# Product brief: full-size two-legged humanoid robot

**Who needs it and why**
- University and company labs that develop walking, balance and handling software.
- They need an adult-size machine that works among furniture made for people, and that they can repair themselves.

**What it must do**
- Walk, turn and crouch on level floors. The knees bend at least 120°.
- Turn the upper body 60° to each side with the feet still.
- Reach at least 600 mm from shoulder to fingertip, with 2 kg in each hand.
- See what is in front of it.

**Limits**
- Standing height: 1.4 to 1.85 m.
- Mass: 50 kg.
- Each foot takes 1,200 N from the floor.
- The lab's safety gantry holds the robot by two ropes with 12 mm hooks. Each lifting point takes 600 N upward.

**Power and safety**
- 48 V supply, 430 W on average, 1.5 hours per charge.
- No voltage above 60 V DC anywhere.
- An emergency stop that the person walking behind can reach.
- One person changes the batteries from behind in 5 minutes.

**Environment**
- Indoors, dry, 10 to 35 °C.

**Volume, cost and maker**
- 20 robots a year.
- Works cost below €60,000 each, with parts and labour.
- The maker is a small-batch machine shop with an assembly bench. There is no budget for moulds or dies, and two fitters build every robot.

**Design reasoning**

**1. Loads first**

- The link estimates add up to about 57 kg with wiring: 11.8 kg a leg and 33.4 kg for the rest. That is over the 50 kg target, so I size for 57.
- One-leg standing loads the hip sideways. A push at the toe loads the ankle. An outstretched arm loads the shoulder.

**2. Twenty-five axes**

- Each leg has three axes at the hip, one at the knee and two at the ankle. Each arm has three at the shoulder, then elbow, forearm twist and wrist bend. The waist has one.
- The neck is fixed, because the waist already turns the camera.

**3. Three motors for all joints**

A motor fitted to each joint would save some mass. The cost limit and two fitters favour few kinds, so bought frameless motors go into housings that the shop turns, with bought reducers in front.

- Large, nine (waist, hips, knees): 2.2 × 45 × 0.85 = 84 N m, held to the reducer's rated 83. The driver holds the peak to the reducer's 175 N m.
- Medium, two (shoulder pitch): 34 N m rated, set by the reducer.
- Small, ten in the arms: 0.3 × 120 × 0.75 = 27 N m.
- Ankle, four: the small motor behind a longer reducer that bears 70 N m repeatedly.

**4. Canted hips keep the legs close together**

- Level pitch modules, back to back, are 77 mm long each. With 75.5 mm from output face to hip centre, the hips would be 305 mm apart.
- Canting both modules 30° down and outward brings them to 278 mm.
- On one leg, hip roll then needs 9.81 × (33.4 × 0.139 + 11.8 × 0.278) = 78 N m, or 83 with both hands loaded. The level layout needs 91, above the rating.
- The price is that a straight forward swing uses several hip axes together.
- Roll is carried on both sides: by the module behind and a 6804 bearing in front.

**5. The knee motor sits high in the thigh**

- A module on the knee axis is simpler, but lies 376 mm from the hip. Mine lies 175 mm away, where its mass has about a fifth of the inertia.
- A 76 mm crank, a rod and an equal lever form a parallelogram, so the knee gets the module's full torque.
- The lever's angle puts crank and rod square at about 60° of bend. At both ends of the range they are only some 15° from one line: 175 / (0.076 × 0.25) = 9.2 kN.
- The rod's 12 × 16 mm section is bowed 10 mm. It sees 48 + 180 = 228 MPa, under half of 7075's yield strength. Fatigue from repeated crouching is not worked out yet.
- At 135.5° the shin meets a polyurethane buffer, and at 139° solid metal.

**6. Two motors share each ankle**

- 1,200 N at the toe, 110 mm ahead of the ankle, makes 132 N m. One module directly on the pitch axis would exceed its reducer's momentary 112.
- Two modules in the shin turn 60 mm cranks. Their rods meet the foot 46 mm behind the ankle and 34.5 mm to each side. Pulling together they pitch the foot; pulling apart they roll it.
- Near mid-travel each reducer then takes 132 × 60 / (2 × 46) = 86 N m.

**7. Arms**

- With the arm straight out, the payload makes 2 × 9.81 × 0.616 = 12 N m, and the arm itself about 12 more. Shoulder roll has 27.
- A milled cage holds two small modules at right angles. The same cage serves shoulder and elbow, with a bearing on each side of the hinge.
- The wrist module sits 83 mm above the wrist and drives it by a rod with 36 mm cranks. At 45° of bend, 20 N m puts 1.6 kN into the rod and about 320 MPa into its cranked section. The module's full 37 N m would make about 590 MPa, so the driver limits the wrist to 10 N m rated and 20 peak. That keeps the rod under 7075's yield of about 500 MPa, but the fatigue life of its bends is still to be calculated.
- The five-finger hands are bought.

**8. The torso is a sheet box, open at the rear for the batteries**

- Bent 3 mm walls are screwed to 6 mm decks. Milled walls would cost more machine time for the same box.
- Both lower rear corners are open. Each pack slides out backward after one plug and three screws.
- The shoulder mounts carry M8 eyes 153 mm from the middle, so the ropes pass beside the head. Even if the side wall alone took an eye's 600 N, its seven M4 screws would see 86 N each.

**9. Power, cables and stop**

- Two packs, each with 13 cells in series, give 46.8 V × 16 Ah = 749 Wh. The job needs 430 × 1.5 = 645.
- A chopper clamps braking voltage at 57 V, below the 60 V limit.
- The legs' feed runs through the hollow waist shaft, where turning only twists it. Other loops are tied on both sides of their joint.
- The stop button is on the back. A safety relay drops the contactor, while the computers keep running.

**10. Materials**

- 6061-T6 for module housings, torso decks, pelvis body and arms. 7075-T6 for the pelvis lid, hip brackets, thighs, shins, feet and loaded links. 5052-H32 where sheet is bent. 42CrMo4 for shafts and pivot pins.
- Indoor use allows an open skeleton. Only the head has a shell.

**Making, at 20 a year**

- Frames, brackets, cages, cranks and rods: milled from plate or block, with pockets and corners open to ordinary cutters.
- Housings, covers, hubs and rings: turned, with fitting bores cut in one chucking.
- Shafts and pins: turned, hardened, then ground in one holding.
- Torso walls and head frame: laser-cut and bent, with holes finished in a jig.
- Head shells and board tray: printed in PA12. Visor and badge: printed in resin. Twenty sets do not pay for a mould.
- Soles and hand pads: cut from rubber and foam sheet.
- Driver and power boards: FR4, reflowed.
- Most milled pieces are tumbled. Thighs and shins are too long for the trough, so a chamfer mill breaks their edges.
- Bought: motors, reducers, bearings, encoders, connectors, computers, camera, packs, hands, dowels and screws.

**Assembly and service**

1. Build and close each joint module.
2. Screw the waist module to the torso floor. Add walls, shelves and electronics.
3. Fit shoulder mounts, cross tube, neck, chest plate and head, then slide in the packs.
4. Hang the pelvis with both hip modules from the waist.
5. Build each leg downward. The hip cradle's screws are reached through the bracket's front plate, before the hub covers them.
6. Build each arm downward. The wrist frame comes off again by pull dowels.
7. Tie the harness, proof-pull the eyes, plug the packs in last, and test on ropes with no more than the allowed slack.

**Check against the brief**

- Walking, turning and crouching: to be tested.
- Seeing ahead: to be tested, with the depth camera behind its tinted visor.
- Height: met, 1,584 + 70 = 1,654 mm with straight legs, between 1,400 and 1,850.
- Mass 50 kg: missed, about 57 kg estimated. The reducers' masses are still to be weighed. Losing 7 kg means lighter modules throughout, so I must ask the buyer whether 57 kg, plus stronger ankles, will do.
- Knee 120°: met, 135°. Waist 60°: met, 70°.
- Reach 600 mm: met, 684 mm.
- 2 kg a hand: to be tested. Holding it straight out takes an estimated 24 N m of the shoulder's rated 27, which leaves little for lifting fast. The bought hand's grip is open too.
- 1,200 N on a foot: missed at the toe. Near mid-travel the 86 N m per reducer is under its momentary 112, but over the 70 at which the driver stops pushing. With the foot pointed fully down, or the load on the toe's corner, a reducer would take 120 to 125, more than it bears. Both at once put 3.3 kN on one rod, 51 mm from its crank's axis: about 170 N m. With the load at the sole's centre the ankle needs 24 N m of its 41. The knee's 175 N m hold 1,200 N only within 146 mm of its axis, so not in a deep crouch. The ankles need reducers that bear at least 125 N m repeatedly and 170 momentarily, motors to match, and deeper shins, since even the 80 mm medium module is wider than the shin's 74. Their weight takes hip roll past its rated 83 N m on one leg with both hands loaded. Whether a deep crouch must bear 1,200 N is for the buyer to say.
- 600 N per lifting point: to be tested by a proof pull, which also covers the whole robot's 559 N on one eye. A fall pulls harder: even without slack, 2 × 559 = 1,118 N. The proof pull must reach the catching force, to be worked out for the slack allowed. If that force exceeds the M8 eyes' rating, 140 kg or 1.37 kN pulled straight and less at a slant, larger eyes are needed. The eyes' 20 mm openings take the 12 mm hooks.
- Running time and 430 W average: to be tested. The packs hold 16% more than the estimate needs.
- 60 V limit: to be tested. The chopper is set to clamp at 57 V.
- Stop reachable from behind: met, on the back at 1,216 + 70 = 1,286 mm, where ISO 13850 asks for 600 to 1,700.
- Battery change in 5 minutes: to be tested. The packs' screws are in the side walls, beside the hanging arms. If they can't be reached from behind, rear catches must replace them.
- Repair by the lab: to be tried. Boards and reducers unscrew, once the output encoder's ring is drawn off warm. A board's motor leads must be unsoldered too.
- Dry indoor use, 10 to 35 °C: temperatures to be tested.
- €60,000: not costed. Parts and labour must be added up before release. Three motor sizes, repeated cages and no moulds serve it.

Trade-offs, and what they leave open:

- Hip roll has no margin on one leg with both hands loaded, and none to give to heavier ankles. Long one-leg stands will heat the motor, so the controller must end them when its thermistor runs hot. Heavier ankles also call for stronger hip roll modules.
- There are no brakes. After a stop the motor phases are shorted and the knees sink onto their buffers. The robot can topple onto the person behind, so a switch at each eye must keep the safety relay from resetting until both ropes are hooked in. If one is unhooked later, the computer must crouch the robot before the power drops.
- Apart from the knee, and the wrist in one direction, the ranges are held by the controller, not by hard stops. A fault could overrun them and tear leads, so these ranges need stops, or proof that nothing breaks.
- Hanging hands lie close to the hips, so the arms swing out 16° before the hips move.
- A large module draws 27 A at its peak and a leg's fuse is 30 A. The controller must share the current.

Open points, not yet in the model that follows:

- Holding up release: ankle modules and the shins round them, hip roll modules to carry them, hard stops, the knee and wrist rods' fatigue, the cost, rope switches, the eyes' catching force and size, the buyer's word on weight and on the deep crouch.

design.py (build123d, millimetres) builds the pieces and their assembly, and ends with product, the parts list, where each made piece names the folder of its shop programs. Its other words: bodies: what moves as one, the first standing still; joins: how the copies of a body hold; joints: a tree, each at 0 in the pose drawn; loops: pins that close a linkage; couples: gears, screws, belts and cables; cables: drawn only; order: each copy with the way it comes from, and how far; show: about six seconds of the product at work; yearly: how many are made in a year; spec: the ratings, loads, sizes and flows of such a product; drives: what moves each axis; tools: tool points with their payload; balances: it walks, flies, swims or balances. Part 1 of 5:

FILE: design.py
"""Full-size biped humanoid, 25 body axes. x forward, y to its left, z up. Limbs are drawn for the left side."""

import math
from contextlib import contextmanager, nullcontext
from functools import cache
from typing import NamedTuple

from build123d import *


POSE = {"waist": 0, "hip pitch": 21, "hip roll": -2.5, "hip yaw": -8, "knee": 64,
        "shoulder pitch": 2, "shoulder roll": 3, "arm yaw": 0, "elbow": 3, "forearm twist": 0, "wrist": 0}
RANGE = {"waist": (-70, 70), "hip pitch": (-30, 110), "hip roll": (-20, 45), "hip yaw": (-45, 45), "knee": (-15, 135),
         "ankle pitch": (-40, 50), "ankle roll": (-20, 20), "shoulder pitch": (-60, 170), "shoulder roll": (-10, 150),
         "arm yaw": (-90, 90), "elbow": (0, 125), "forearm twist": (-90, 90), "wrist": (-45, 45)}
# Each range is that of its axis alone. The controller also keeps limb from limb: hands from hips, leg from leg, the ankle's crank from a folded thigh.
# The ankle has its full roll at every pitch. Just past each end of the knee's range the shin meets a stop in the thigh, and the rod stays clear.
ARMS_CLEAR = 16  # shoulder roll at which the hands are out of the hips' way
LEGS_CLEAR = 6  # sideways swing that lets a bent leg turn past the other

# ---- Fits and fasteners
PRESS, SEAT, SLIP, BOND = 0.02, 0.01, 0.04, 0.05  # on diameter: pin in its hole, bearing on its shaft, pilot, glue line
TIGHT, WIDE_SLIP = 0.04, 0.1  # a press fit that holds by itself; a pilot of 64 mm and more
RUNNING, CLAMP_GAP = 0.02, 0.2  # a pin is so much under size where it runs or slips (f7), and so much shorter than what its screw clamps
LEAD_IN, EDGE_BREAK = 0.4, 0.5
SIDE_PLAY, END_PLAY = 0.2, 0.1
PITCH = {2: 0.4, 2.5: 0.45, 3: 0.5, 4: 0.7, 5: 0.8, 6: 1, 8: 1.25}
CLEARANCE = {2: 2.4, 2.5: 2.9, 3: 3.4, 4: 4.5, 5: 5.5, 6: 6.6}
CAP_HEAD = {2: 3.8, 2.5: 4.5, 3: 5.5, 4: 7, 5: 8.5, 6: 10}
COUNTERBORE = {2.5: 5.2, 3: 6.2, 4: 8.2, 5: 9.5}
HEX_KEY = {2: 1.5, 2.5: 2, 3: 2.5, 4: 3, 5: 4, 6: 5}
CAP, FLAT, BUTTON = "ISO4762", "ISO10642", "ISO7380"
KNEE_BEARING, CRANK_BEARING = "NKIA5901", "6004"
BEARINGS = {"6801": (12, 21, 5, 14.9), "6802": (15, 24, 5, 17.9), "6804": (20, 32, 7, 23.8), "6004": (20, 42, 12, 26.6), KNEE_BEARING: (12, 24, 16, 16)}  # bore, outside, width, inner ring
WAVE_WASHERS = {"6801": (21, 18, 0.3, 1.8, 22), "6804": (32, 27, 0.4, 2, 32)}  # its seat, bore, strip, free height, newtons as fitted
WAVE_GAP, WAVE_BITE = 1, 0.2  # the fitted height; a washer is drawn so far into the ring that it presses on
CIRCLIP = (10.5, 1.1, 0.9, 1)  # DIN 471 11 x 1: the groove's diameter and width, the land beyond it, the ring's thickness
CLINCH_NUTS = {3: (4.2, 6.3, 1.5), 4: (5.4, 7.9, 2)}  # self-clinching nuts: hole, body, height
DOWEL, HEAVY_DOWEL, PULL_THREAD = (4, 8), (5, 12), (3, 6)
DIAMOND_LAND, DIAMOND_FLANK = 1.5, 30  # a diamond pin bears on two lands so wide, and its flats fall away from them at this angle
TIE_MOUNT, TIE_TUNNEL, TIE_BAND, TIE_HEAD = (9, 15, 5.5), (2, 3.4), (3.6, 1.1), (5, 3.5)  # a saddle: along the lead, across it, high; its tunnel's floor and roof
MAIN_LEAD, FEED_LEAD, CAN_LEAD, CONTROL_LEAD = 7, 5.5, 2, 3.5  # silicone wire of 10 and 6 mm2; a twisted pair in its jacket; four cores


class Connector(NamedTuple):
    """A keyed socket and its plug, for supply, return and CAN."""
    name: str
    sold_as: str
    thick: float
    wide: float
    long: float  # the socket
    mated: float
    lead: float
    grams: int  # each half
    pins: tuple  # along its width: 48 V, return, the CAN pair; then the hole of a power pin


FLAT_XT30 = Connector("Flat bus", "XT30PW (2+2), 60 V 15 A, 30 A peak", 5.4, 13.6, 11, 20, 3.5, 2, (4, -1, -5.2, 2))  # lies on the board; leads of 2.5 mm2
XT30 = Connector("Bus", "XT30PB (2+2), 60 V 15 A, 30 A peak", 5.4, 13.6, 10, 19, 3.5, 2, FLAT_XT30.pins)  # stands on the board, with an elbow plug
XT60 = Connector("Leg bus", "XT60PB with CAN pins, 60 V 30 A, 60 A peak", 8.2, 21, 12, 22, 4.4, 5, (6.4, -0.8, -7.4, 4.4))  # likewise; leads of 4 mm2
XT90 = Connector("Pack", "XT90-S elbow with spark resistor, 40 A, 90 A peak", 10.5, 21, 0, 22, FEED_LEAD, 14, ())  # its socket is sunk in the pack
PLUG_NOSE, SOCKET_PLAY = 6, 0.3  # a cover's window backs the socket up within this play


class Module(NamedTuple):
    """One size of joint module. Its output face is z = 0 and its body lies toward -z. The inside is"""
    name: str
    d: float  # housing
    case_d: float  # reducer
    case_length: float
    output_d: float
    output_holes: tuple  # count, circle, thread
    mount_holes: tuple
    case_screws: tuple  # count, circle, thread, length, counterbore depth
    cover_screws: tuple  # count, circle, thread, length
    stator: tuple  # outside, bore, length
    bearing: str
    tube_d: float
    board_d: float
    room: float  # over the board
    ratio: int
    rated: float  # N m: motor x ratio x 0.75 (strain wave) or 0.85 (cycloidal), or what the reducer bears, if that is less
    peak: float  # the reducer's rating for repeated peaks, to which the driver holds the motor
    speed: float  # degrees a second
    connector: Connector
    o_ring: tuple  # bore and cord, between reducer and housing
    encoder_d: float  # the output's, over the driver board

    @property
    def z(self):
        """Levels along the axis."""
        width = BEARINGS[self.bearing][2]
        front = -self.case_length - 1
        rear = front - width - self.stator[2] - 2
        board = rear - width - 4
        floor = board - BOARD_T - self.room
        return {"web": -self.case_length, "front bearing": front, "stator": front - width - 1, "rear bearing": rear + WAVE_GAP, "pilot": rear,
                "shield": rear - 2, "cover": rear - 4, "board": board, "floor": floor, "back": floor - COVER_WALL}


SMALL = Module("Small", 62, 62, 21, 42, (6, 27, 3), (4, 53, 3), (4, 56, 2.5, 20, 5), (4, 56.5, 2.5, 16), (50, 30, 12), "6801", 8, 50, 4.9, -120, 27, 37, 300, FLAT_XT30, (45, 1), 25)
MEDIUM = Module("Medium", 80, 80, 26, 56, (6, 36, 4), (4, 69, 4), (4, 72, 3, 25, 6), (4, 74, 2.5, 16), (66, 40, 15), "6801", 8, 66, 4.9, -100, 34, 57, 300, XT30, (60, 1), 25)
LARGE = Module("Large", 120, 114, 31, 76, (8, 52, 5), (8, 130, 4), (6, 96, 4, 25, 11), (8, 114, 2.5, 12), (108, 70, 16), "6804", 14, 90, 5.9, -45, 83, 175, 360, XT60, (79, 1), 34)
ANKLE = SMALL._replace(name="Ankle", case_length=31, case_screws=(4, 56, 2.5, 30, 5), peak=70)  # the small motor behind a full-length reducer
BOARD_T, COVER_WALL = 1.6, 1.5
CASE_FACE = -1
LARGE_FRONT, LARGE_FLANGE_D, LARGE_FLANGE, YAW_FLANGE, FLANGE_T = -2, 138, -9, -38, 6
LARGE_CAP_D, LARGE_COVER_FLANGE, LARGE_SEAT = 96, 2.5, LARGE.d + 0.2
PHASE_PADS = {SMALL: ((-10.2, 13.3), (-0.6, 11.7), (9, 13.3)), MEDIUM: ((-12.2, 15.8), (-0.2, 15.5), (11.8, 15.8)), LARGE: ((-17.6, 22.5), (-1.3, 20), (15, 22.5))}  # on the driver boards
PHASE_HOLE = {SMALL: 1.1, MEDIUM: 1.1, LARGE: 1.9}
PIVOT_BACK = -63  # a pivot cover is deeper, for the idler bearing
THERMISTOR_PADS = {SMALL: (-4.8, 17.2), MEDIUM: (-5.4, 22), LARGE: (-8, 30)}
FLAT_SOCKET_AT, PIN_RELIEF = 16.5, 2.5  # a flat socket's back from the axis; room under a socket's pins
ENCODER_LEVELS = (2, 3, 3.4, 4.4)  # over the driver board: the output encoder's coil plate, then its target
TARGET_HUB, TARGET_LIP = (1.2, 0.8), 0.5  # the target's hub: wider than the tube, its end over the board; the lip that stops on the tube's end
TUBE_SEAT, TUBE_HEAD = 0.5, (3, 1)  # the encoder tube's pressed seat and its head: wider than the tube; the head's thickness
DOG_W, DOG_LENGTH = 4, 3  # two dogs in the reducer's input hub stand in a slot across the rotor shaft
WEB, LARGE_POCKET, LARGE_PIN_RING, LARGE_DOWELS = 1.5, (70, 31), 85, (52.5, 74)  # the case's dowels: radius and angle
COVER_TIES = (9.5, 24)  # four places for tie mounts on a large cover
WRIST_BOSS, GLAND_BOSS, GLAND_THREAD = (16, 4), (42, 9), (25, 1.5, 9)  # on a cover's back: diameter and height; the gland's M25 x 1.5 and its length
WAIST_LEADS = ((FEED_LEAD, -0.9, 2.85), (FEED_LEAD, -0.9, -2.85), (CONTROL_LEAD, 3, 0))  # diameter and place in the hollow shaft
SLEEVE_HOLE = 5.5

# ---- Torso
TORSO_BOTTOM, TORSO_TOP, TORSO_FRONT, TORSO_SIDE, CHEST_HALF = 968, 1237, 111, 142, 71
CHEST_T, SIDE_T, DECK_T, SKIRT = 3, 3, 6, 2
WING_ANGLE, CHEST_WING, WING_LAP = 30, 50, 14
SHELF_Z = (1098, 1160)
CHEST_SLOTS_Z, CHEST_SLOT = (996, 1034, 1072, 1111, 1150, 1188), (130, 23)
CHEST_HOLES = [(0, 1228)] + [(y, z) for y in (-61, 61) for z in (1131, 1170)]
WING_SLOTS_Z, WING_SLOT_AT = ((984, 1055), (1116, 1191)), 22
WING_HOLES_Z, WING_HOLE_D, WING_HOLE_AT = range(994, 1210, 34), 21, 64
LAP_SCREWS_Z = (982, 1044, 1106, 1168, 1228)
BATTERY_WINDOW, SIDE_SLOT = (57.5, 1003, 1091), (52, 1122, 1144)
SIDE_HOLES, BATTERY_SCREWS = [(x, z) for x in (-61, 61) for z in (995, 1028, 1066)], [(x, 995) for x in (-36, 0, 36)]
BADGE_BEND_Z, BADGE_SLOPE, BADGE_LENGTH, BADGE_TOP_HALF, BADGE_FOOT = 1281, 42, 92, 33, 1200
BADGE_OVAL, BADGE_AT = (70, 46, 6), 42
CARD = (150, 80, 1.5, 1057)
SHOULDER_Z, SHOULDER_Y = 1277, 249
TUBE_D, TUBE_WALL = 128, 3
MOUNT_R, MOUNT_RING_R, MOUNT_BASE_T, MOUNT_FACE, MOUNT_WALL, MOUNT_DROP, MOUNT_BORE = 68, 56, 6, 178, 6, 125, 103
EYE_Y, EYE_Z = 153, 100
NECK_BLOCK_HALF, NECK_BLOCK_TOP, NECK_D, NECK_BORE, NECK_TOP = 34, 1361, 54, 32, 1420
WAIST_X = 6
BATTERY = (128, 76, 114)  # six columns of 21700 cells along y, with the protection board beside them
BATTERY_BAY, BAY_TAB, BAY_RELIEF = (60, 1096), 76, 3  # both rear corners are open, from this y outward and up to this z, for the packs to slide out
STOP_AT, SWITCH_AT, RESET_AT, INLET_AT = (0, 1216), (-42, 1216), (42, 1216), (-42, 1184)  # stop button, power switch, reset button and charging inlet on the back

# ---- Head: z, back, front, half width
HEAD_ROWS = ((1392, -40, 84, 44), (1402, -52, 90, 53), (1422, -74, 95, 64), (1452, -101, 97, 75), (1488, -112, 95, 80),
             (1520, -107, 86, 77), (1548, -89, 68, 65), (1568, -64, 45, 48), (1579, -40, 22, 29), (1584, -20, 2, 11))
HEAD_FULLNESS, HEAD_WALL = 2.25, 2.5  # the wall, and the parting across the ears
EAR_Z, EAR_D, EAR_CAP_D, EAR_SEAT, EAR_T, EAR_SCREWS = 1488, 82, 60, 73, 8, 71
VISOR, VISOR_PLAY, VISOR_LEDGE = (50, 1458, 1518, 27), 0.25, (3, 1.5)
HEAD_FRAME_T, HEAD_FRAME_HALF, CAMERA_X = 3, 62, 52

# ---- Arm
CAGE_HALF, CAGE_EAR_T, CAGE_R, CAGE_BOX, CAGE_D, CAGE_RING_T = 34, 6, 35, -57, 68, 7
CAGE_RELIEF = (-9, 9, -33, -25, 2.7)  # a notch in the rear ear: its sides, bottom, top and corner radius
TWIST_Z = -90  # output face of the twist module below the hinge
CHEEK_IN, CHEEK_T, CHEEK_R = 35, 7, 38
HUB_D, HUB_T, HUB_BODY_D, HUB_RECESS_D, HUB_BORE, HUB_SCREWS = 60, 4, 42, 36, 14, 51
YOKE_DISC_D, YOKE_DISC, YOKE_BLOCK, YOKE_HALF, YOKE_POST = 86, 191, 207, 33, 7
UPPER_ARM, ARM_HEAD, ARM_HALF_DEPTH, RIB_Z = 212, (-104, -124), 20, 66
WRIST_MOTOR_Z, WRIST_Z, HAND_Z = -141, -224, -30
WRIST_HALF, WRIST_R, ADAPTER_HALF, ADAPTER_Z = 17, 36, 27, (-97, -107)
WRIST_CRANK, WRIST_CRANK_ANGLE, WRIST_CRANK_BACK, WRIST_CRANK_FACE, WRIST_ROD_T, WRIST_LUG = 36, 25, 9, 18, 6, 9
WRIST_STOP, WRIST_STOP_R, WRIST_STOP_WEB, WRIST_FLANK = 50, 4, 5, (44, 8, 30)  # 15 degrees before the linkage's dead centre, a boss meets the frame's hollow flank
WRIST_LIMIT = {"rated": 10, "peak": 20}  # N m; the driver holds the wrist to what its cranked rod bears
HAND_FLANGE_D, HAND_FLANGE_T, HAND_SCREWS = 50, 6, 38
PALM_LENGTH, PALM_HALF, PALM_T, FINGER_W, FINGER_X = 146, 41, 15, 17, (30, 10, -10, -30)
FINGER_LINKS, FINGER_CURL, THUMB_AT = (36, 42), (4, 14), (20, -24, -60)
FINGER_CRANK, FINGER_CRANK_ANGLE, FINGER_LINK_T = 6, 40, 2  # a crossed link curls the tip with the knuckle
FINGER_POSE = {1: 0, -1: 26}
PAD_T, PAD_LENGTH, PAD_TOP, PAD_BOTTOM, PAD_R, PAD_START = 4, 134, (34, 32), (66, 50), 24, -6

# ---- Pelvis and hip
PELVIS_TOP, PELVIS_BOTTOM, PELVIS_HALF, PELVIS_R, PELVIS_WALL, PELVIS_BEVEL = 912, 745, (74, 126), 60, 3, 30
PEDESTAL_D = 96
HIP_CANT, HIP_PITCH_AT, HIP_AT = 30, (98, 805), (139, 725)
HIP_PLATE_IN, HIP_PLATE_OUT, HIP_PLATE_R, HIP_CROWN, HIP_WALL = 73, 81, 70, 62, 8
HIP_HOLES, HIP_HOLE_D, HIP_HUB_D, HIP_HUB_SCREWS = 48, 29, 58, 47
CRADLE_T, CRADLE_EAR_IN, CRADLE_EAR_OUT, DRIVER_HOLE = 8, 63, 72, 5.5

# ---- Thigh, from the hip's centre
THIGH_TOP, THIGH_HALF, THIGH_WALL, THIGH_SPLIT, THIGH_ROUND, THIGH_ROOF = -81, 44, 5, -33, 10, 8
KNEE_MOTOR, KNEE_AT, KNEE_CRANK, KNEE_LEVER_ANGLE = (-25, -173), (-45, -373), 76, 55
THIGH_FRONT = ((76, THIGH_TOP), (88, -170, 400), (78, -262, 300), (52, -360))
THIGH_WINDOWS, THIGH_WINDOW_HALF = ((-105, -205), (-228, -335)), 22
SPACER_SCREWS = ((-36, -257), (-2, -257))
THIGH_DOWELS, THIGH_POCKET = ((-44, THIGH_TOP - THIGH_ROOF / 2), (59, -318)), 2.5
KNEE_CAP_D, KNEE_CAP_BODY, KNEE_CAP_SCREWS = 100, 70, 86
KNEE_ROD_T, KNEE_PIN_D, KNEE_CLEVIS, KNEE_EYE, KNEE_ROD_BOW, KNEE_ROD_RUN = 12, 10, 14, 11, 10, (54, 72)
KNEE_TOUCH, KNEE_SOLID = 135.5, 139  # knee angles at which the shin's anvil meets the buffer, and the stop's two lands
STOP_RADIUS, STOP_BAR, STOP_LANDS, KNEE_BUFFER = 48, (-48, -39, 13), (13, 17), (12, 30, 20)  # from the knee's axis; the bar's two centres and its width; the lands' edges
ANVIL_X, ANVIL_END = 2, -68

# ---- Shin, from the knee; foot, from the ankle
SHIN_X, SHIN_LENGTH, SHIN_HALF, SHIN_WEB, SHIN_DEPTH, SHIN_RAIL, SHIN_TOP = 47, 335, 22, 13, 37, 4, -10
ANKLE_MOTORS_Z, ANKLE_RODS, ANKLE_CRANK, ANKLE_ROD_Y, ANKLE_ROD_OFFSET = (-56, -137), (270, 191), 60, 34.5, 6
BALL_D, BALL_W, BALL_RING, ANKLE_PIN_D = 18, 14, (22, 7), 8
CRANK_ARM_T, CRANK_PIN_SEAT, CRANK_PIN_HEAD = 9, 12, (15, 1.5)
FORK_GAP, FOOT_GAP, ROLL_DROP, HEEL_BAR = 12, 13, 22, (-46, 5)
ANKLE_BUSH, ANKLE_BUSH_FLANGE, BUSH_BEND, BUSH_CHAMFER = 9.5, (15, 1), 0.8, 1
DUST_RING = (41, 6, 9)  # its seat on the crank's hub, and its faces from the module's output
ANKLE_HEIGHT, SOLE_T, FOOT_T, HEEL, TOE, FOOT_HALF, FOOT_EAR = 87, 4, 5, -70, 110, 40, 22

X, Y, Z = Vector(1, 0, 0), Vector(0, 1, 0), Vector(0, 0, 1)
CUT = Mode.SUBTRACT
DOWN = (Align.CENTER, Align.CENTER, Align.MAX)


# ======== Sketches, features and screws

def polar(r, angle, centre=(0, 0)):
    return centre[0] + r * math.cos(math.radians(angle)), centre[1] + r * math.sin(math.radians(angle))


def joined(arcs):
    """A face from corners, each a point or the start, middle and end of an arc."""
    edges = []
    for here, after in zip(arcs, arcs[1:] + arcs[:1]):
        if len(here) == 3:
            edges.append(Edge.make_three_point_arc(*here))
        if (here[-1] - after[0]).length > 1e-6:
            edges.append(Edge.make_line(here[-1], after[0]))
    return Face(Wire(edges))


def outline(*corners):
    """A polygon; a third number rounds that corner."""
    points, arcs = [Vector(*c[:2]) for c in corners], []
    for k, corner in enumerate(corners):
        p = points[k]
        if len(corner) < 3:
            arcs.append((p,))
            continue
        a, b = (points[k - 1] - p).normalized(), (points[(k + 1) % len(points)] - p).normalized()
        half = math.acos(a.dot(b)) / 2
        run, rise = corner[2] / math.tan(half), corner[2] / math.sin(half) - corner[2]
        arcs.append((p + a * run, p + (a + b).normalized() * rise, p + b * run))
    return joined(arcs)


def belt(*wheels):
    """The outline that runs anticlockwise round circles (x, y, r); a negative r is a hollow, 0 a corner."""
    leave = [math.atan2(b[1] - a[1], b[0] - a[0]) - math.acos((a[2] - b[2]) / math.dist(a[:2], b[:2])) for a, b in zip(wheels, wheels[1:] + wheels[:1])]
    arcs = []
    for k, (x, y, r) in enumerate(wheels):
        sweep = (leave[k] - leave[k - 1]) % math.tau - (math.tau if r < 0 else 0)
        arcs.append(tuple(Vector(*polar(r, math.degrees(leave[k - 1] + sweep * t), (x, y))) for t in ((0, 0.5, 1) if r else (0,))))
    return joined(arcs)


def disc(d, x=0, y=0):
    return Face(Wire.make_circle(d / 2, Plane((x, y, 0))))


def hexagon(across_flats):
    return outline(*[polar(across_flats / math.sqrt(3), 60 * k) for k in range(6)])


def slot(a, b, width):
    return belt((*a, width / 2), (*b, width / 2))


def window(x0, x1, y0, y1, r=0):
    return outline(*[(x, y, r) if r else (x, y) for x, y in ((x0, y0), (x1, y0), (x1, y1), (x0, y1))])


def prism(sketch, along, start, end, mode=Mode.ADD):
    """Extrudes a sketch along "x" (drawn in y, z), "y" (drawn in x, z), "z", or the normal of a plane."""
    plane = {"x": Plane.YZ, "y": Plane.XZ, "z": Plane.XY}[along] if isinstance(along, str) else along
    way = -plane.z_dir if isinstance(along, str) and along == "y" else plane.z_dir
    extrude((plane.location * sketch).translate(way * start), amount=end - start, dir=way, mode=mode)


def turned(*corners, mode=Mode.ADD):
    """Revolves a half section about z, from corners (diameter, z); a third number chamfers that corner."""
    points, path = [Vector(c[0] / 2, 0, c[1]) for c in corners], []
    for k, corner in enumerate(corners):
        p = points[k]
        path += [p + (points[j % len(points)] - p).normalized() * corner[2] for j in (k - 1, k + 1)] if len(corner) > 2 else [p]
    revolve(Face(Wire.make_polygon(path)), Axis.Z, mode=mode)


def frame(origin, z=Z, x=None):
    return Plane(origin, x_dir=x, z_dir=z).location


def spots(way, points):
    """Places on a face that looks along way."""
    return tuple(frame(p, way) for p in points)


def circle(count, d, z=0, start=None, way=Z):
    """A bolt circle about z, symmetric about the x axis."""
    first = 180 / count if start is None else start
    return spots(way, [(*polar(d / 2, first + 360 * k / count), z) for k in range(count)])


def holes(places, d, depth, countersink=0):
    with Locations(*places):
        Cylinder(d / 2, depth, align=DOWN, mode=CUT)
        if countersink:
            Cone(d / 2, countersink / 2, (countersink - d) / 2, align=DOWN, mode=CUT)


def seat(place, d, depth):
    """A fitting bore with its lead-in."""
    holes([place], d, depth, d + 2 * LEAD_IN)


class Bolts(NamedTuple):
    """Like screws: places on the face that they enter, and grip, the depth at which their thread begins to hold."""
    places: tuple
    standard: str
    m: float
    length: float
    grip: float
    sink: float = 0

    @property
    def name(self):
        return f"{self.standard} M{self.m:g}x{self.length:g}"

    @property
    def head(self):
        return 0.1 if self.standard == FLAT else self.sink

    @property
    def thread(self):
        return math.ceil(2 * (self.head + self.length - self.grip + 1.6 * PITCH[self.m])) / 2

    def at(self, *frames):
        return self._replace(places=tuple(f * p for f in frames for p in self.places))

    def mouths(self):
        return [p * Pos(0, 0, -self.grip) for p in self.places]


def clear(*sets):
    """Clearance holes, with countersink or counterbore."""
    for b in sets:
        holes(b.places, CLEARANCE[b.m], b.grip + 1, round(2.24 * b.m + 0.2, 1) if b.standard == FLAT else 0)
        if b.sink:
            holes(b.places, COUNTERBORE[b.m], b.sink)


def tap(*sets, through=0):
    """Tapped holes; a blind one is drilled two pitches deeper."""
    for b in sets:
        holes([p * Pos(0, 0, 0.5) for p in b.mouths()], b.m, (through or b.thread) + 0.5)
        if not through:
            holes(b.mouths(), b.m - PITCH[b.m], b.thread + 2 * PITCH[b.m])


def threads(*sets, depth=0):
    return [{"male": False, "d": b.m, "pitch": PITCH[b.m], "from": tuple(p.position), "to": tuple((p * Pos(0, 0, -(depth or b.thread))).position)} for b in sets for p in b.mouths()]


class Dowels(NamedTuple):
    """Like dowels: places on the joint's face, looking toward the piece that they are pushed through or that is laid on them."""
    places: tuple
    size: tuple = DOWEL

    def at(self, *frames):
        return self._replace(places=tuple(f * p for f in frames for p in self.places))

    def facing(self):
        """The same, for blind holes in the piece that is laid on them."""
        return self._replace(places=tuple(p * Rot(180, 0, 0) for p in self.places))


def dowel_seats(*sets):
    """The blind holes that dowels are pressed into; they are drilled on past the reamer."""
    for s in sets:
        d, length = s.size
        holes(s.places, d, length / 2 + 0.5)
        holes(s.places, d - 0.2, length / 2 + 1)


def dowel_bores(s, through):
    """Reamed holes through the piece that lies on them."""
    holes([p * Pos(0, 0, through) for p in s.places], s.size[0], through)


def strip(line, t):
    """The section of a bent sheet: line is one face, the metal lies to its left; bends have an inner radius of t."""
    points = [Vector(*p) for p in line]
    ways = [(b - a).normalized() for a, b in zip(points, points[1:])]
    near, far = [line[0]], [tuple(points[0] + Z.cross(ways[0]) * t)[:2]]
    for p, a, b in zip(points[1:], ways, ways[1:]):
        left = a.cross(b).Z > 0
        near.append((p.X, p.Y, 2 * t if left else t))
        far.append((*tuple(p + Z.cross(a + b) * (t / (1 + a.dot(b))))[:2], t if left else 2 * t))
    return outline(*near, line[-1], tuple(points[-1] + Z.cross(ways[-1]) * t)[:2], *far[::-1])


def right(piece):
    return mirror(piece, Plane.XZ)


HALF_TURN = (Rot(0, 0, 0), Rot(0, 0, 180))


# ======== Standard parts

@cache
def make_screw(standard, m, length):
    with BuildPart() as screw:
        tip = (0, -length), (m, -length, 0.12 * m)
        if standard == CAP:
            top, key = m, HEX_KEY[m]
            turned(*tip, (m, 0), (CAP_HEAD[m], 0), (CAP_HEAD[m], m, 0.1 * m), (0, m))
        elif standard == FLAT:
            top, key = 0, HEX_KEY[m] * 0.8
            turned(*tip, (m, -0.62 * m), (2.24 * m, 0), (0, 0))
        else:
            top, key = 0.55 * m, HEX_KEY[m] * 0.75
            head = 10.5 if m == 6 else 1.9 * m
            turned(*tip, (m, 0), (head, 0), (head, 0.1 * m), (0.8 * head, 0.36 * m), (0.5 * head, top), (0, top))
        prism(hexagon(key), "z", top - 0.42 * m, top, CUT)
    return screw.part


@cache
def make_ring(outside, bore, z0, z1):
    with BuildPart() as ring:
        turned((bore, z0), (outside, z0), (outside, z1), (bore, z1))
    return ring.part


def make_inner_ring(name):
    bore, _, width, shoulder = BEARINGS[name]
    with BuildPart() as ring:
        turned((bore, 0, 0.3), (shoulder, 0), (shoulder, width), (bore, width, 0.3))
    return ring.part


def make_outer_ring(name):
    _, outside, width, shoulder = BEARINGS[name]
    with BuildPart() as ring:
        turned((shoulder + 0.5, 0), (outside, 0, 0.3), (outside, width, 0.3), (shoulder + 0.5, width))
    return ring.part


@cache
def make_dowel(d, length, pull=False):
    """pull: ground to m6, with a thread in its upper end by which it is drawn out of a blind hole."""
    with BuildPart() as dowel:
        turned((0, 0), (d + SEAT * pull, 0, 0.3), (d + SEAT * pull, length, 0.3), (0, length))
        if pull:
            holes([Pos(0, 0, length)], *PULL_THREAD)
    return dowel.part


@cache
def make_diamond_pin(d, length):
    """Its lower half is pressed in. The upper half slips into the other piece, bears along y and is relieved along x"""
    head, middle = d - SLIP, length / 2
    land = math.sqrt(head ** 2 - DIAMOND_LAND ** 2) / 2
    narrow = DIAMOND_LAND / 2 + land * math.tan(math.radians(DIAMOND_FLANK))
    tall = narrow / math.tan(math.radians(DIAMOND_FLANK))
    with BuildPart() as pin:
        turned((0, 0), (d + SEAT, 0, 0.3), (d + SEAT, middle), (head, middle), (head, length, LEAD_IN), (0, length))
        prism(disc(3 * d) - outline((narrow, 0), (0, tall), (-narrow, 0), (0, -tall)), "z", middle, length, CUT)
    return pin.part


def make_clinch_nut(m):
    hole, body, height = CLINCH_NUTS[m]
    with BuildPart() as nut:
        turned((m, -0.9), (hole, -0.9), (hole, 0), (body, 0), (body, height), (m, height))
    return nut.part


def clinch(*sets):
    """Holes in a sheet for self-clinching nuts."""
    for b in sets:
        holes(b.mouths(), CLINCH_NUTS[b.m][0], SIDE_T)


@cache
def make_wave_washer(bearing):
    """Three waves, standing on z = 0. It is split, and springs out against its seat, so that it stays in the end shield while that is fitted."""
    outside, bore, t, _, _ = WAVE_WASHERS[bearing]
    rise = (WAVE_GAP + WAVE_BITE - t) / 2
    rims = [Edge.make_spline([Vector(*polar(d / 2, a), rise * (1 - math.cos(math.radians(3 * a)))) for a in range(4, 360, 11)]) for d in (bore, outside + RUNNING)]
    with BuildPart() as washer:
        add(Solid.extrude(Face.make_surface_from_curves(*rims), Z * t))
    return washer.part


@cache
def make_circlip():
    groove, _, _, t = CIRCLIP
    lugs = [polar(7.1, a) for a in (-18, 18)]
    with BuildPart() as clip:
        prism(disc(groove + 2.8, -0.4), "z", 0, t)
        for lug in lugs:
            prism(disc(3.4, *lug), "z", 0, t)
            prism(disc(1.5, *lug), "z", 0, t, CUT)
        prism(disc(groove) + window(0, groove, -0.7, 0.7), "z", 0, t, CUT)
    return clip.part


TIE_BOLT = Bolts((Pos(0, 0, TIE_TUNNEL[0]),), FLAT, 3, 6, TIE_TUNNEL[0])


@cache
def make_tie_mount():
    """The leads lie along x on its two bridges."""
    long, wide, high = TIE_MOUNT
    with BuildPart() as mount:
        prism(window(-long / 2, long / 2, -wide / 2, wide / 2, 2), "z", 0, high)
        prism(window(-2, 2, *TIE_TUNNEL), "y", -wide / 2, wide / 2, CUT)
        holes([Pos(0, 0, high)], 7, high - TIE_TUNNEL[0])
        clear(TIE_BOLT)
    return mount.part


def tie_loop(*wheels):
    """The section of a cable tie that is drawn tight round these circles and corners."""
    return belt(*[(x, y, r + TIE_BAND[1]) for x, y, r in wheels]) - belt(*wheels)


@cache
def make_lead_tie(lead, middle):
    """Through a mount's tunnel and round two leads with a thinner one between them; its tail is cut off."""
    (band, t), (head, rise), half, high = TIE_BAND, TIE_HEAD, TIE_MOUNT[1] / 2, TIE_MOUNT[2]
    y, z, top = (lead + middle) / 2 + 0.1, high + lead / 2, high + lead
    with BuildPart() as tie:
        prism(tie_loop((-half, TIE_TUNNEL[1], 0), (half, TIE_TUNNEL[1], 0), (half, high, 0), (y, z, lead / 2), (-y, z, lead / 2), (-half, high, 0)), "x", -band / 2, band / 2)
        prism(window(-head / 2, head / 2, -head / 2, head / 2, 1), "z", top + t / 2, top + t + rise)
    return tie.part


PIN_SCREW = {6: (4, 6), 8: (5, 6), 10: (6, 8), 12: (6, 10)}
WASHERS = {4: ("NF E25-514 M", 4.3, 10, 0.8), 5: ("NF E25-514 M", 5.3, 12, 1), 6: ("ISO 7093", 6.4, 18, 1.6)}  # standard, bore, outside, thickness


def pin_bolts(d, length):
    """A screw and a washer on each end of a pin."""
    m, screw = PIN_SCREW[d]
    washer = WASHERS[m][3]
    return Bolts((frame((0, 0, length / 2 + washer)), frame((0, 0, -length / 2 - washer), -Z)), BUTTON, m, screw, washer)


@cache
def make_pin(d, length, grip, short=0):
    """Its upper end is pressed in for the length of grip; the rest, which leads the way, is under size."""
    top, foot = length / 2, short - length / 2
    with BuildPart() as pin:
        turned((0, foot), (d - RUNNING, foot, 0.3), (d - RUNNING, top - grip), (d + PRESS, top - grip), (d + PRESS, top, 0.3), (0, top))
        tap(pin_bolts(d, length))
    return pin.part


# ======== Joint modules

def output_bolts(m, standard, length, grip, sink=0):
    count, d, thread = m.output_holes
    return Bolts(circle(count, d, grip), standard, thread, length, grip, sink)


def dowel_size(m):
    return HEAVY_DOWEL if m is LARGE else DOWEL


def dowel_places(m, way=Z):
    """A dowel and a diamond pin stand between the output's screws and carry its torque."""
    return circle(2, m.output_holes[1], 0, 90 if m is LARGE else 0, way)


def dowel_holes(m, through, at=Location()):
    holes([at * place for place in dowel_places(m, -Z)], dowel_size(m)[0], through)


def mount_bolts(m, standard, length, grip, sink=0):
    """From the front into the reducer's case."""
    count, d, thread = m.mount_holes
    return Bolts(circle(count, d, CASE_FACE + grip), standard, thread, length, grip, sink)


def case_dowels(m):
    """Two diamond pins carry the torque of the reducer's case: from its face into the link, or from the large one's back into the housing's web."""
    if m is LARGE:
        radius, angle = LARGE_DOWELS
        return Dowels(spots(-Z, [(*polar(radius, a), m.z["web"]) for a in (-angle, angle)]), HEAVY_DOWEL)
    places = spots(Z, [(*polar(m.mount_holes[1] / 2, a), CASE_FACE) for a in (-67.5, 67.5)])
    return Dowels(places, HEAVY_DOWEL if m is MEDIUM else DOWEL)


def flange_bolts(from_front, face=LARGE_FLANGE):
    """Through a large module's flange into the link."""
    count, d, thread = LARGE.mount_holes
    return Bolts(circle(count, d, face) if from_front else circle(count, d, face - FLANGE_T, way=-Z), CAP, thread, 12, FLANGE_T)


def wall_bolts(wall):
    """Through a link's wall, behind a large module's flange, into that flange."""
    count, d, thread = LARGE.mount_holes
    return Bolts(circle(count, d, LARGE_FLANGE - FLANGE_T - wall, 0, -Z), FLAT, thread, 2 * wall, wall)


def case_bolts(m):
    count, d, thread, length, sink = m.case_screws
    return Bolts(circle(count, d, CASE_FACE, 0), CAP, thread, length, m.case_length + CASE_FACE, sink)


def cover_bolts(m):
    count, d, thread, length = m.cover_screws
    face = m.z["cover"] - LARGE_COVER_FLANGE if m is LARGE else m.z["back"] + 3.5
    return Bolts(circle(count, d, face, way=-Z), CAP, thread, length, m.z["shield"] - face)


def board_bolts(m):
    return Bolts(circle(2, m.board_d - 8.5, m.z["board"] - BOARD_T, way=-Z), CAP, 2, 5, BOARD_T)


def rotor_sizes(m):
    """Diameters of the rotor shaft: bore, input seat, bearing seats, body."""
    bore, _, _, shoulder = BEARINGS[m.bearing]
    return bore - 3, bore - 1, bore, round(shoulder)


OUTPUT_T = {"Small": 7, "Medium": 9, "Large": 11, "Ankle": 17}


def shaft_levels(m):
    """The rotor shaft's nose, and the face of the reducer's input hub. A wave generator lies between the shaft's step and a circlip; the large reducer's input has bearings of its own."""
    nose = -OUTPUT_T[m.name] - 1
    return nose, nose if m is LARGE else nose - CIRCLIP[1] - CIRCLIP[2]


@cache
def make_reducer_case(m):
    """The large one is an aluminium body round its steel pin ring, with lugs for six screws and two pins."""
    web, (bore, cord) = m.z["web"], m.o_ring
    with BuildPart() as case:
        turned((m.output_d + 0.4, CASE_FACE), (m.case_d, CASE_FACE, 0.5), (m.case_d, web, 0.5), (m.output_d + 0.4, web))
        if m is LARGE:
            lugs = [slot(polar(LARGE_PIN_RING / 2, 60 * k), polar(m.case_d / 2, 60 * k), 11) for k in range(6)]
            prism(disc(m.case_d + 2) - disc(LARGE_PIN_RING) - lugs, "z", web, CASE_FACE - 2, CUT)
            for angle in (-LARGE_DOWELS[1], LARGE_DOWELS[1]):
                prism(slot(polar(m.output_d / 2 + 6, angle), polar(LARGE_DOWELS[0] - 0.5, angle), 9.6), "z", web, web + 9)
        else:
            holes(mount_bolts(m, FLAT, 12, 0).places, m.mount_holes[2], 10)
        dowel_seats(case_dowels(m))
        prism(disc(bore + 2.8 * cord) - disc(bore), "z", web, web + 0.8 * cord, CUT)
        clear(case_bolts(m))
    return case.part


@cache
def make_o_ring(m):
    bore, cord = m.o_ring
    with BuildPart() as ring:
        Torus((bore + cord) / 2, cord / 2)
    return ring.part


@cache
def make_reducer_output(m):
    with BuildPart() as output:
        t, end, bore, recess = OUTPUT_T[m.name], m.z["web"] + 2, m.tube_d + TUBE_SEAT, m.tube_d + TUBE_HEAD[0] + 0.2
        turned((bore, -TUBE_HEAD[1], 0.3), (recess, -TUBE_HEAD[1]), (recess, 0), (m.output_d, 0, 0.5), (m.output_d, end), (m.output_d - 3, end), (m.output_d - 3, -t), (bore, -t))
        holes(output_bolts(m, CAP, 10, 0).places, m.output_holes[2], t)
        holes(dowel_places(m), dowel_size(m)[0], dowel_size(m)[1] / 2)
    return output.part


@cache
def make_reducer_input(m):
    bore, hub, _, _ = rotor_sizes(m)
    _, nose = shaft_levels(m)
    with BuildPart() as gear:
        turned((hub, m.z["web"] + 2.5, 0.3), (m.output_d - 4, m.z["web"] + 2.5), (m.output_d - 4, nose), (hub, nose))
        prism(window(-hub, hub, -DOG_W / 2, DOG_W / 2) - disc(bore), "z", nose - DOG_LENGTH + SIDE_PLAY, nose)
    return gear.part


def make_stator(m):
    outside, bore, length = m.stator
    return make_ring(outside - BOND, bore, m.z["stator"] - length, m.z["stator"])


def make_magnets(m):
    return make_ring(m.stator[1] - 1, rotor_sizes(m)[3] + BOND, m.z["stator"] - m.stator[2] + 1, m.z["stator"] - 1)


def make_motor_ring(m):
    seat_d = rotor_sizes(m)[2]
    return make_ring(seat_d + 7, seat_d + SEAT + BOND, m.z["board"] + 0.6, m.z["board"] + 2.6)


def over_board(m, height):
    return m.z["board"] - BOARD_T - height


def tube_end(m):
    return over_board(m, ENCODER_LEVELS[3] - TARGET_LIP)


@cache
def make_output_ring(m):
    """The output encoder's target, a copper pattern on laminate: it has no magnet, and the motor's ring can't disturb it.
    Its hub is pressed on the tube as far as its lip, which sets the sensing gap."""
    mouth, face, back = (over_board(m, h) for h in (TARGET_HUB[1], *ENCODER_LEVELS[2:]))
    bore, hub, lip = m.tube_d - PRESS, m.tube_d + TARGET_HUB[0], m.tube_d - 2
    with BuildPart() as target:
        turned((bore, mouth, 0.2), (hub, mouth), (hub, face), (m.encoder_d, face), (m.encoder_d, back), (lip, back), (lip, tube_end(m)), (bore, tube_end(m)))
    return target.part


def encoder_header(m):
    return 0, -m.tube_d / 2 - 5


@cache
def make_encoder_head(m):
    """The output encoder's coil plate. Its pilot stands in the driver board's bore, and its header is soldered beside it."""
    face, low, high = (over_board(m, h) for h in (0, *ENCODER_LEVELS[:2]))
    bore, pilot, collar, y = m.tube_d + 0.6, m.tube_d + 1.9, m.tube_d + 3.2, -encoder_header(m)[1]
    recess, floor = m.tube_d + TARGET_HUB[0] + 0.8, over_board(m, TARGET_HUB[1] - 0.4)
    with BuildPart() as head:
        turned((bore, face + 1), (pilot, face + 1), (pilot, face), (collar, face), (collar, low), (m.encoder_d, low), (m.encoder_d, high), (recess, high), (recess, floor), (bore, floor))
        prism(window(-2, 2, y - 1.5, y + 1.5), "z", low, face)
    return head.part


@cache
def make_encoder_tube(m):
    """It is pressed into the reducer's output as far as its head; seat and tail are turned in one chucking."""
    bore, seat_d, head, t = m.tube_d - 2, m.tube_d + TUBE_SEAT + TIGHT, m.tube_d + TUBE_HEAD[0], TUBE_HEAD[1]
    grip = min(OUTPUT_T[m.name], OUTPUT_T["Large"])
    with BuildPart() as tube:
        turned((bore, 0, 0.5), (head, 0), (head, -t), (seat_d, -t), (seat_d, 1 - grip), (m.tube_d, -grip), (m.tube_d, tube_end(m), 0.2), (bore, tube_end(m), 0.3))
    return tube.part


@cache
def make_rotor_shaft(m):
    bore, input_d, seat_d, body = rotor_sizes(m)
    z, (nose, hub), tail = m.z, shaft_levels(m), m.z["board"] + 0.6
    with BuildPart() as shaft:
        turned((bore, nose), (input_d - RUNNING, nose, 0.3), (input_d - RUNNING, z["web"] + 2.5), (seat_d + SEAT, z["web"] + 2.5, 0.2), (seat_d + SEAT, z["stator"] + 1),
               (body, z["stator"] + 1, 0.2), (body, z["rear bearing"], 0.2), (seat_d + SEAT, z["rear bearing"]), (seat_d + SEAT, tail, 0.3), (bore, tail))
        prism(window(-body, body, -(DOG_W + SLIP) / 2, (DOG_W + SLIP) / 2), "z", hub - DOG_LENGTH, nose, CUT)
        if m is not LARGE:
            prism(disc(body) - disc(CIRCLIP[0]), "z", hub, hub + CIRCLIP[1], CUT)
    return shaft.part


@cache
def make_housing(m, flange=LARGE_FLANGE):
    z, (_, bearing_d, _, shoulder) = m.z, BEARINGS[m.bearing]
    lip, bearing_d = round(shoulder) + 3, bearing_d + RUNNING  # the front bearing is bonded in, and locates the rotor
    inside = ((m.d, z["shield"], 0.4), (m.stator[0], z["shield"], LEAD_IN), (m.stator[0], z["stator"]), (m.stator[0] - 6, z["stator"]), (m.stator[0] - 6, z["stator"] + 1),
              (bearing_d, z["stator"] + 1, 0.3), (bearing_d, z["front bearing"]), (lip, z["front bearing"]))
    with BuildPart() as housing:
        if m is LARGE:
            turned(*inside, (lip, z["web"]), (m.case_d + SLIP, z["web"]), (m.case_d + SLIP, LARGE_FRONT, LEAD_IN), (m.d, LARGE_FRONT, 0.5),
                   (m.d, flange), (LARGE_FLANGE_D, flange, 0.5), (LARGE_FLANGE_D, flange - FLANGE_T, 0.5), (m.d, flange - FLANGE_T))
            clear(flange_bolts(True, flange))
            holes(circle(6, LARGE_POCKET[0], z["stator"], way=-Z), LARGE_POCKET[1], z["web"] - WEB - z["stator"])  # blind: the web shuts the grease in
            tap(case_bolts(m), through=z["web"] - z["stator"])
            dowel_seats(case_dowels(m).facing())
            if flange == LARGE_FLANGE:
                tap(wall_bolts(0), through=FLANGE_T)
        else:
            pilot = m.output_d + 0.4 - SLIP
            turned(*inside, (lip, z["web"] + 1.5), (pilot, z["web"] + 1.5, LEAD_IN), (pilot, z["web"]), (m.d, z["web"], 0.4))
            prism(disc(m.stator[0] - 6) - disc(round(bearing_d) + 4), "z", z["stator"], z["web"] - WEB, CUT)
            tap(case_bolts(m))
        tap(cover_bolts(m))
    return housing.part


@cache
def make_end_shield(m):
    z, (_, bearing_d, width, shoulder) = m.z, BEARINGS[m.bearing]
    play = SLIP if m is SMALL else WIDE_SLIP
    lip, pilot, rim, recess = round(shoulder) + 3, m.stator[0] - play, m.board_d + 1 - play, m.board_d - 13
    bore, boss, floor = bearing_d + RUNNING, bearing_d + 4, z["rear bearing"] - width - WAVE_GAP  # the rear bearing slides in it, on a wave washer
    with BuildPart() as shield:
        turned((bore, z["rear bearing"], 0.3), (boss, z["rear bearing"]), (boss, z["pilot"]), (pilot, z["pilot"], LEAD_IN), (pilot, z["shield"]), (m.d, z["shield"], 0.3), (m.d, z["cover"], 0.3),
               (rim, z["cover"]), (rim, z["board"], LEAD_IN), (recess, z["board"]), (recess, z["board"] + 3), (lip, z["board"] + 3), (lip, floor), (bore, floor))
        clear(cover_bolts(m))
        tap(board_bolts(m))
        half, end = m.connector.wide / 2 + 1, socket_radius(m) + 3.5
        prism(window(-end, end, -half, half, 4.2), "z", z["board"], z["board"] + PIN_RELIEF, CUT)
        if m is not LARGE:
            holes([frame((0, -lead_radius(m), z["pilot"]))], SLEEVE_HOLE, width + 5)  # for the motor's leads
        else:
            holes(circle(6, 63, z["pilot"], 0), 26, width + 4)
            prism(disc(m.stator[0] - 6) - disc(boss), "z", z["shield"], z["pilot"], CUT)
    return shield.part


def lead_radius(m):
    return m.board_d / 2 - 9.4


def socket_radius(m):
    """Of its pins."""
    return m.board_d / 2 - (6.5 if m is LARGE else 5.5)


def socket_place(m, port):
    """In the module's frame, on its +x or -x side; z is the way that the plug is pulled."""
    if m.connector is FLAT_XT30:
        return frame((port * FLAT_SOCKET_AT, 0, over_board(m, FLAT_XT30.thick / 2)), X * port, Z)
    return frame((port * socket_radius(m), 0, over_board(m, 0)), -Z, X * port)


def keyed(c, inset=0):
    x, y, key = c.thick / 2 - inset, c.wide / 2 - inset, c.thick / 4
    return outline((-x, -y), (x, -y), (x, y - key), (x - key, y), (key - x, y), (-x, y - key))


@cache
def make_socket(c):
    with BuildPart() as socket:
        prism(keyed(c), "z", 0, c.long)
        prism(keyed(c, 0.8), "z", c.long - PLUG_NOSE, c.long, CUT)
    return socket.part


@cache
def make_plug(c):
    with BuildPart() as plug:
        prism(keyed(c, 0.8), "z", c.long - PLUG_NOSE, c.long)
        prism(keyed(c, 0.2), "z", c.long, c.mated)
    return plug.part


GLAND_AT = frame((0, 0, LARGE.z["back"] - GLAND_BOSS[1]), -Z, X)  # on the waist module
GLAND_TOP = 24
WRIST_COVER_TIE = frame((0, 0, SMALL.z["back"] - WRIST_BOSS[1]), -Z, X)


@cache
def make_waist_gland():
    thread, _, length = GLAND_THREAD
    with BuildPart() as gland:
        turned((16, -length), (thread, -length, 1), (thread, 9), (29, 9), (29, GLAND_TOP, 4), (0, GLAND_TOP), (0, 12), (16, 12))
        for low, high in ((0, 5), (9, 17)):
            prism(hexagon(30) - disc(thread - 2), "z", low, high)
        for d, x, y in WAIST_LEADS:
            holes([Pos(x, y, GLAND_TOP)], d, GLAND_TOP)
    return gland.part


@cache
def make_gland_nut():
    with BuildPart() as nut:
        prism(hexagon(30) - disc(GLAND_THREAD[0]), "z", -COVER_WALL - 5, -COVER_WALL)
    return nut.part


def cover_tie(port, side):
    """On a large cover: the mount for the leads of one port, which leave toward +y or -y."""
    return frame((port * COVER_TIES[0], side * COVER_TIES[1], LARGE.z["back"]), -Z, Y * side)

@cache
def make_cover(m, kind="plain"):
    """A pivot cover holds an idler bearing. The wrist's has a boss for a tie mount, and the waist's one that keeps the gland 3 mm off the encoder's target"""
    z, bore = m.z, m.board_d + 1
    back, ledge = PIVOT_BACK if kind == "pivot" else z["back"], z["board"] - BOARD_T - 0.5
    idler_d, idler_w = BEARINGS["6802"][1] - SEAT, BEARINGS["6802"][2]
    (boss, rise), hole = WRIST_BOSS if kind == "wrist" else GLAND_BOSS, GLAND_THREAD[0] + 0.3
    centre = {"plain": ((0, z["floor"]), (0, back)),
              "pivot": ((idler_d - 3, z["floor"]), (idler_d - 3, back + idler_w), (idler_d, back + idler_w), (idler_d, back, 0.3)),
              "wrist": ((0, z["floor"]), (0, back - rise), (boss, back - rise, 0.5), (boss, back)),
              "waist": ((boss - 4, z["floor"]), (boss - 4, z["floor"] - rise), (hole, z["floor"] - rise), (hole, back - rise), (boss, back - rise, 1), (boss, back))}[kind]
    flange = z["cover"] - LARGE_COVER_FLANGE
    outside = ((LARGE_CAP_D, back, 1), (LARGE_CAP_D, flange), (m.d, flange, 0.5)) if m is LARGE else ((m.d, back, 1),)
    inside = ((bore, z["floor"]),) if m is LARGE else ((bore, ledge), (bore - 4, ledge), (bore - 4, z["floor"]))
    screws = cover_bolts(m)
    with BuildPart() as cover:
        turned(*outside, (m.d, z["cover"], 0.3), (bore, z["cover"], LEAD_IN), *inside, *centre)
        clear(screws)
        if m is not LARGE:
            for place in screws.places:
                head = place.position
                prism(slot((head.X, head.Y), (head.X * 1.2, head.Y * 1.2), 5.4), "z", back, head.Z, CUT)
        else:
            holes(circle(*m.cover_screws[:2], flange, 0, -Z), 2.4, LARGE_COVER_FLANGE)
            holes([p for p in circle(12, m.board_d - 3, back, way=-Z) if abs(p.position.Y) > m.connector.wide], 3.4, 0.8)
            if kind == "plain":
                holes([frame((0, 0, back), -Z)], 8.5, 0.8)
                holes([cover_tie(port, side) for port in (-1, 1) for side in (-1, 1)], CLINCH_NUTS[TIE_BOLT.m][0], COVER_WALL)
        if kind == "wrist":
            tap(TIE_BOLT.at(WRIST_COVER_TIE), through=rise + COVER_WALL)
        c, at, corner = m.connector, socket_radius(m), 2.5
        for way in (-1, 1):
            if c is FLAT_XT30:
                half = c.wide / 2 + SOCKET_PLAY
                prism(window(way * (FLAT_SOCKET_AT - 2), way * m.d, -half, half, corner), "z", back, z["cover"], CUT)
            else:
                half = c.thick / 2 + SOCKET_PLAY
                prism(window(way * at - half, way * at + half, -c.wide / 2 - 2, c.wide / 2 + 2, corner), "z", back, z["floor"], CUT)
    return cover.part


@cache
def make_driver_board(m):
    """Underside on z = 0; its parts look toward the cover."""
    with BuildPart() as board:
        prism(disc(m.board_d), "z", 0, BOARD_T)
        prism(disc(m.tube_d + 2), "z", 0, BOARD_T, CUT)
        holes(spots(Z, [(p.position.X, p.position.Y, BOARD_T) for p in board_bolts(m).places]), 2.2, BOARD_T)
        *pins, _, hole = m.connector.pins
        holes([turn * Pos(socket_radius(m), y, BOARD_T) for turn in HALF_TURN for y in pins], hole, BOARD_T)
        holes([Pos(*pad, BOARD_T) for pad in PHASE_PADS[m]], PHASE_HOLE[m], BOARD_T)
    return board.part


# ======== Torso

WING_WAY = Vector(*polar(1, 90 + WING_ANGLE))
WING_OUT = Vector(*polar(1, WING_ANGLE))
CHEST_CORNER = Vector(TORSO_FRONT, CHEST_HALF)


def on_wing(along, depth=0, z=0, x=1, y=1):
    """A point of the slanted corner, measured from the chest's bend and inward from its face; x and y choose the corner."""
    p = CHEST_CORNER + WING_WAY * along - WING_OUT * depth
    return Vector(x * p.X, y * p.Y, z)


def wing_plane(x=1, y=1):
    """Sketches on it run along the wing and up."""
    return Plane(on_wing(0, 0, 0, x, y), x_dir=(x * WING_WAY.X, y * WING_WAY.Y, 0), z_dir=Vector(x * WING_WAY.X, y * WING_WAY.Y, 0).cross(Z))


def wing_meets(depth, y):
    return tuple(on_wing((y - on_wing(0, depth).Y) / WING_WAY.Y, depth))[:2]


def lap_bolts(*corners, rear=False):
    """The rear laps begin over the packs' bays."""
    levels = [z for z in LAP_SCREWS_Z if z > BATTERY_BAY[1] or not rear]
    return Bolts(tuple(frame(on_wing(CHEST_WING - WING_LAP / 2, 0, z, x, y), (x * WING_OUT.X, y * WING_OUT.Y, 0)) for x, y in corners for z in levels), FLAT, 4, 8, CHEST_T)


def chest_deck_bolts(z):
    return Bolts(spots(X, [(TORSO_FRONT, y, z + DECK_T / 2) for y in (-45, 0, 45)]), FLAT, 3, 10, CHEST_T)


def side_deck_bolts(z):
    return Bolts(spots(Y, [(x, TORSO_SIDE, z + DECK_T / 2) for x in (-40, 0, 40)]), FLAT, 3, 10, SIDE_T)


DECK_Z = (TORSO_BOTTOM, *SHELF_Z)
CHEST_BOLTS = [chest_deck_bolts(z) for z in (TORSO_BOTTOM, SHELF_Z[1])]
SIDE_BOLTS = [side_deck_bolts(z) for z in DECK_Z[:2]]
BADGE_FOOT_BOLTS = Bolts(spots(X, [(TORSO_FRONT, y, z) for y in (-58, 58) for z in (1208, 1228)]), FLAT, 4, 8, CHEST_T)
MOUNT_BOLTS = Bolts(spots(Y, [(x, TORSO_SIDE + MOUNT_BASE_T, z) for x in (-55, 55) for z in (-52, -82, -114)] + [(0, TORSO_SIDE + MOUNT_BASE_T, -114)]), BUTTON, 4, 12, MOUNT_BASE_T)
TUBE_BOLTS = Bolts(tuple(frame((polar(TUBE_D / 2, a)[0], TORSO_SIDE - 7, polar(TUBE_D / 2, a)[1]), (polar(1, a)[0], 0, polar(1, a)[1])) for a in (0, 55, 125, 180)), FLAT, 4, 10, TUBE_WALL)
SHOULDER = Pos(0, 0, SHOULDER_Z)
WAIST = frame((WAIST_X, 0, TORSO_BOTTOM + LARGE_FLANGE - FLANGE_T), -Z, X)
BATTERY_AT = Pos(0, TORSO_SIDE - SIDE_T - BATTERY[1] / 2, TORSO_BOTTOM + DECK_T)  # on the floor and against the side plate
BATTERY_BOLTS = Bolts(spots(Y, [(x, TORSO_SIDE, z) for x, z in BATTERY_SCREWS]), FLAT, 3, 8, SIDE_T)
BATTERY_INSERTS = BATTERY_BOLTS.at(*[turn * BATTERY_AT.inverse() for turn in HALF_TURN])
BATTERY_SOCKET, BATTERY_HANDLE = frame((-BATTERY[0] / 2, 0, 50), -X, -Y), (18, 44, 14)  # on its rear face; the handle's reach, width and height over the floor

# Equipment: size, deck, place on it, half the spacing of its two screws
EQUIPMENT = {"Inertial unit": ((24, 38, 14), 0, (88, 0), (0, 13)), "Motion computer": ((104, 92, 42), 1, (0, -88), (36, 0)), "Converter": ((74, 74, 32), 1, (0, 88), (28, 0)),
             "Contactor": ((42, 54, 48), 1, (76, 0), (0, 20)), "Main fuse": ((24, 60, 26), 1, (-80, 0), (0, 22)), "Vision computer": ((116, 72, 104), 2, (0, -56), (40, 0)),
             "Leg fuse": ((20, 46, 22), 0, (-88, 0), (0, 16)), "Brake chopper": ((60, 36, 24), 2, (34, 100), (22, 0)), "Safety relay": ((62, 36, 24), 2, (-36, 100), (22, 0)),
             "Chopper fuse": ((18, 32, 22), 2, (83, 62), (0, 10))}
POWER_BOARD, POWER_HOLES, STANDOFF = (72, 44), (32, 18), 5
POWER_TERMINALS, TERMINAL_TOP, OUTLET_X, CAN_PLUG, CAN_PLUG_TOP = ((-29.5, 6.5), (-29.5, -6.5)), BOARD_T + 8, 16.5, (31.5, 0), BOARD_T + 8  # 48 V and return, on M4 ring lugs
MAIN_OUTLETS, LEG_OUTLETS = ((13, XT30, 15), (-13, XT30, 15), (0, XT60, 20)), ((11, XT60, 30), (-11, XT60, 30))  # y, connector, fuse: left arm, right arm, waist; left leg, right leg
POWER_BOARD_AT = Pos(30, 50, SHELF_Z[1] + DECK_T + STANDOFF)
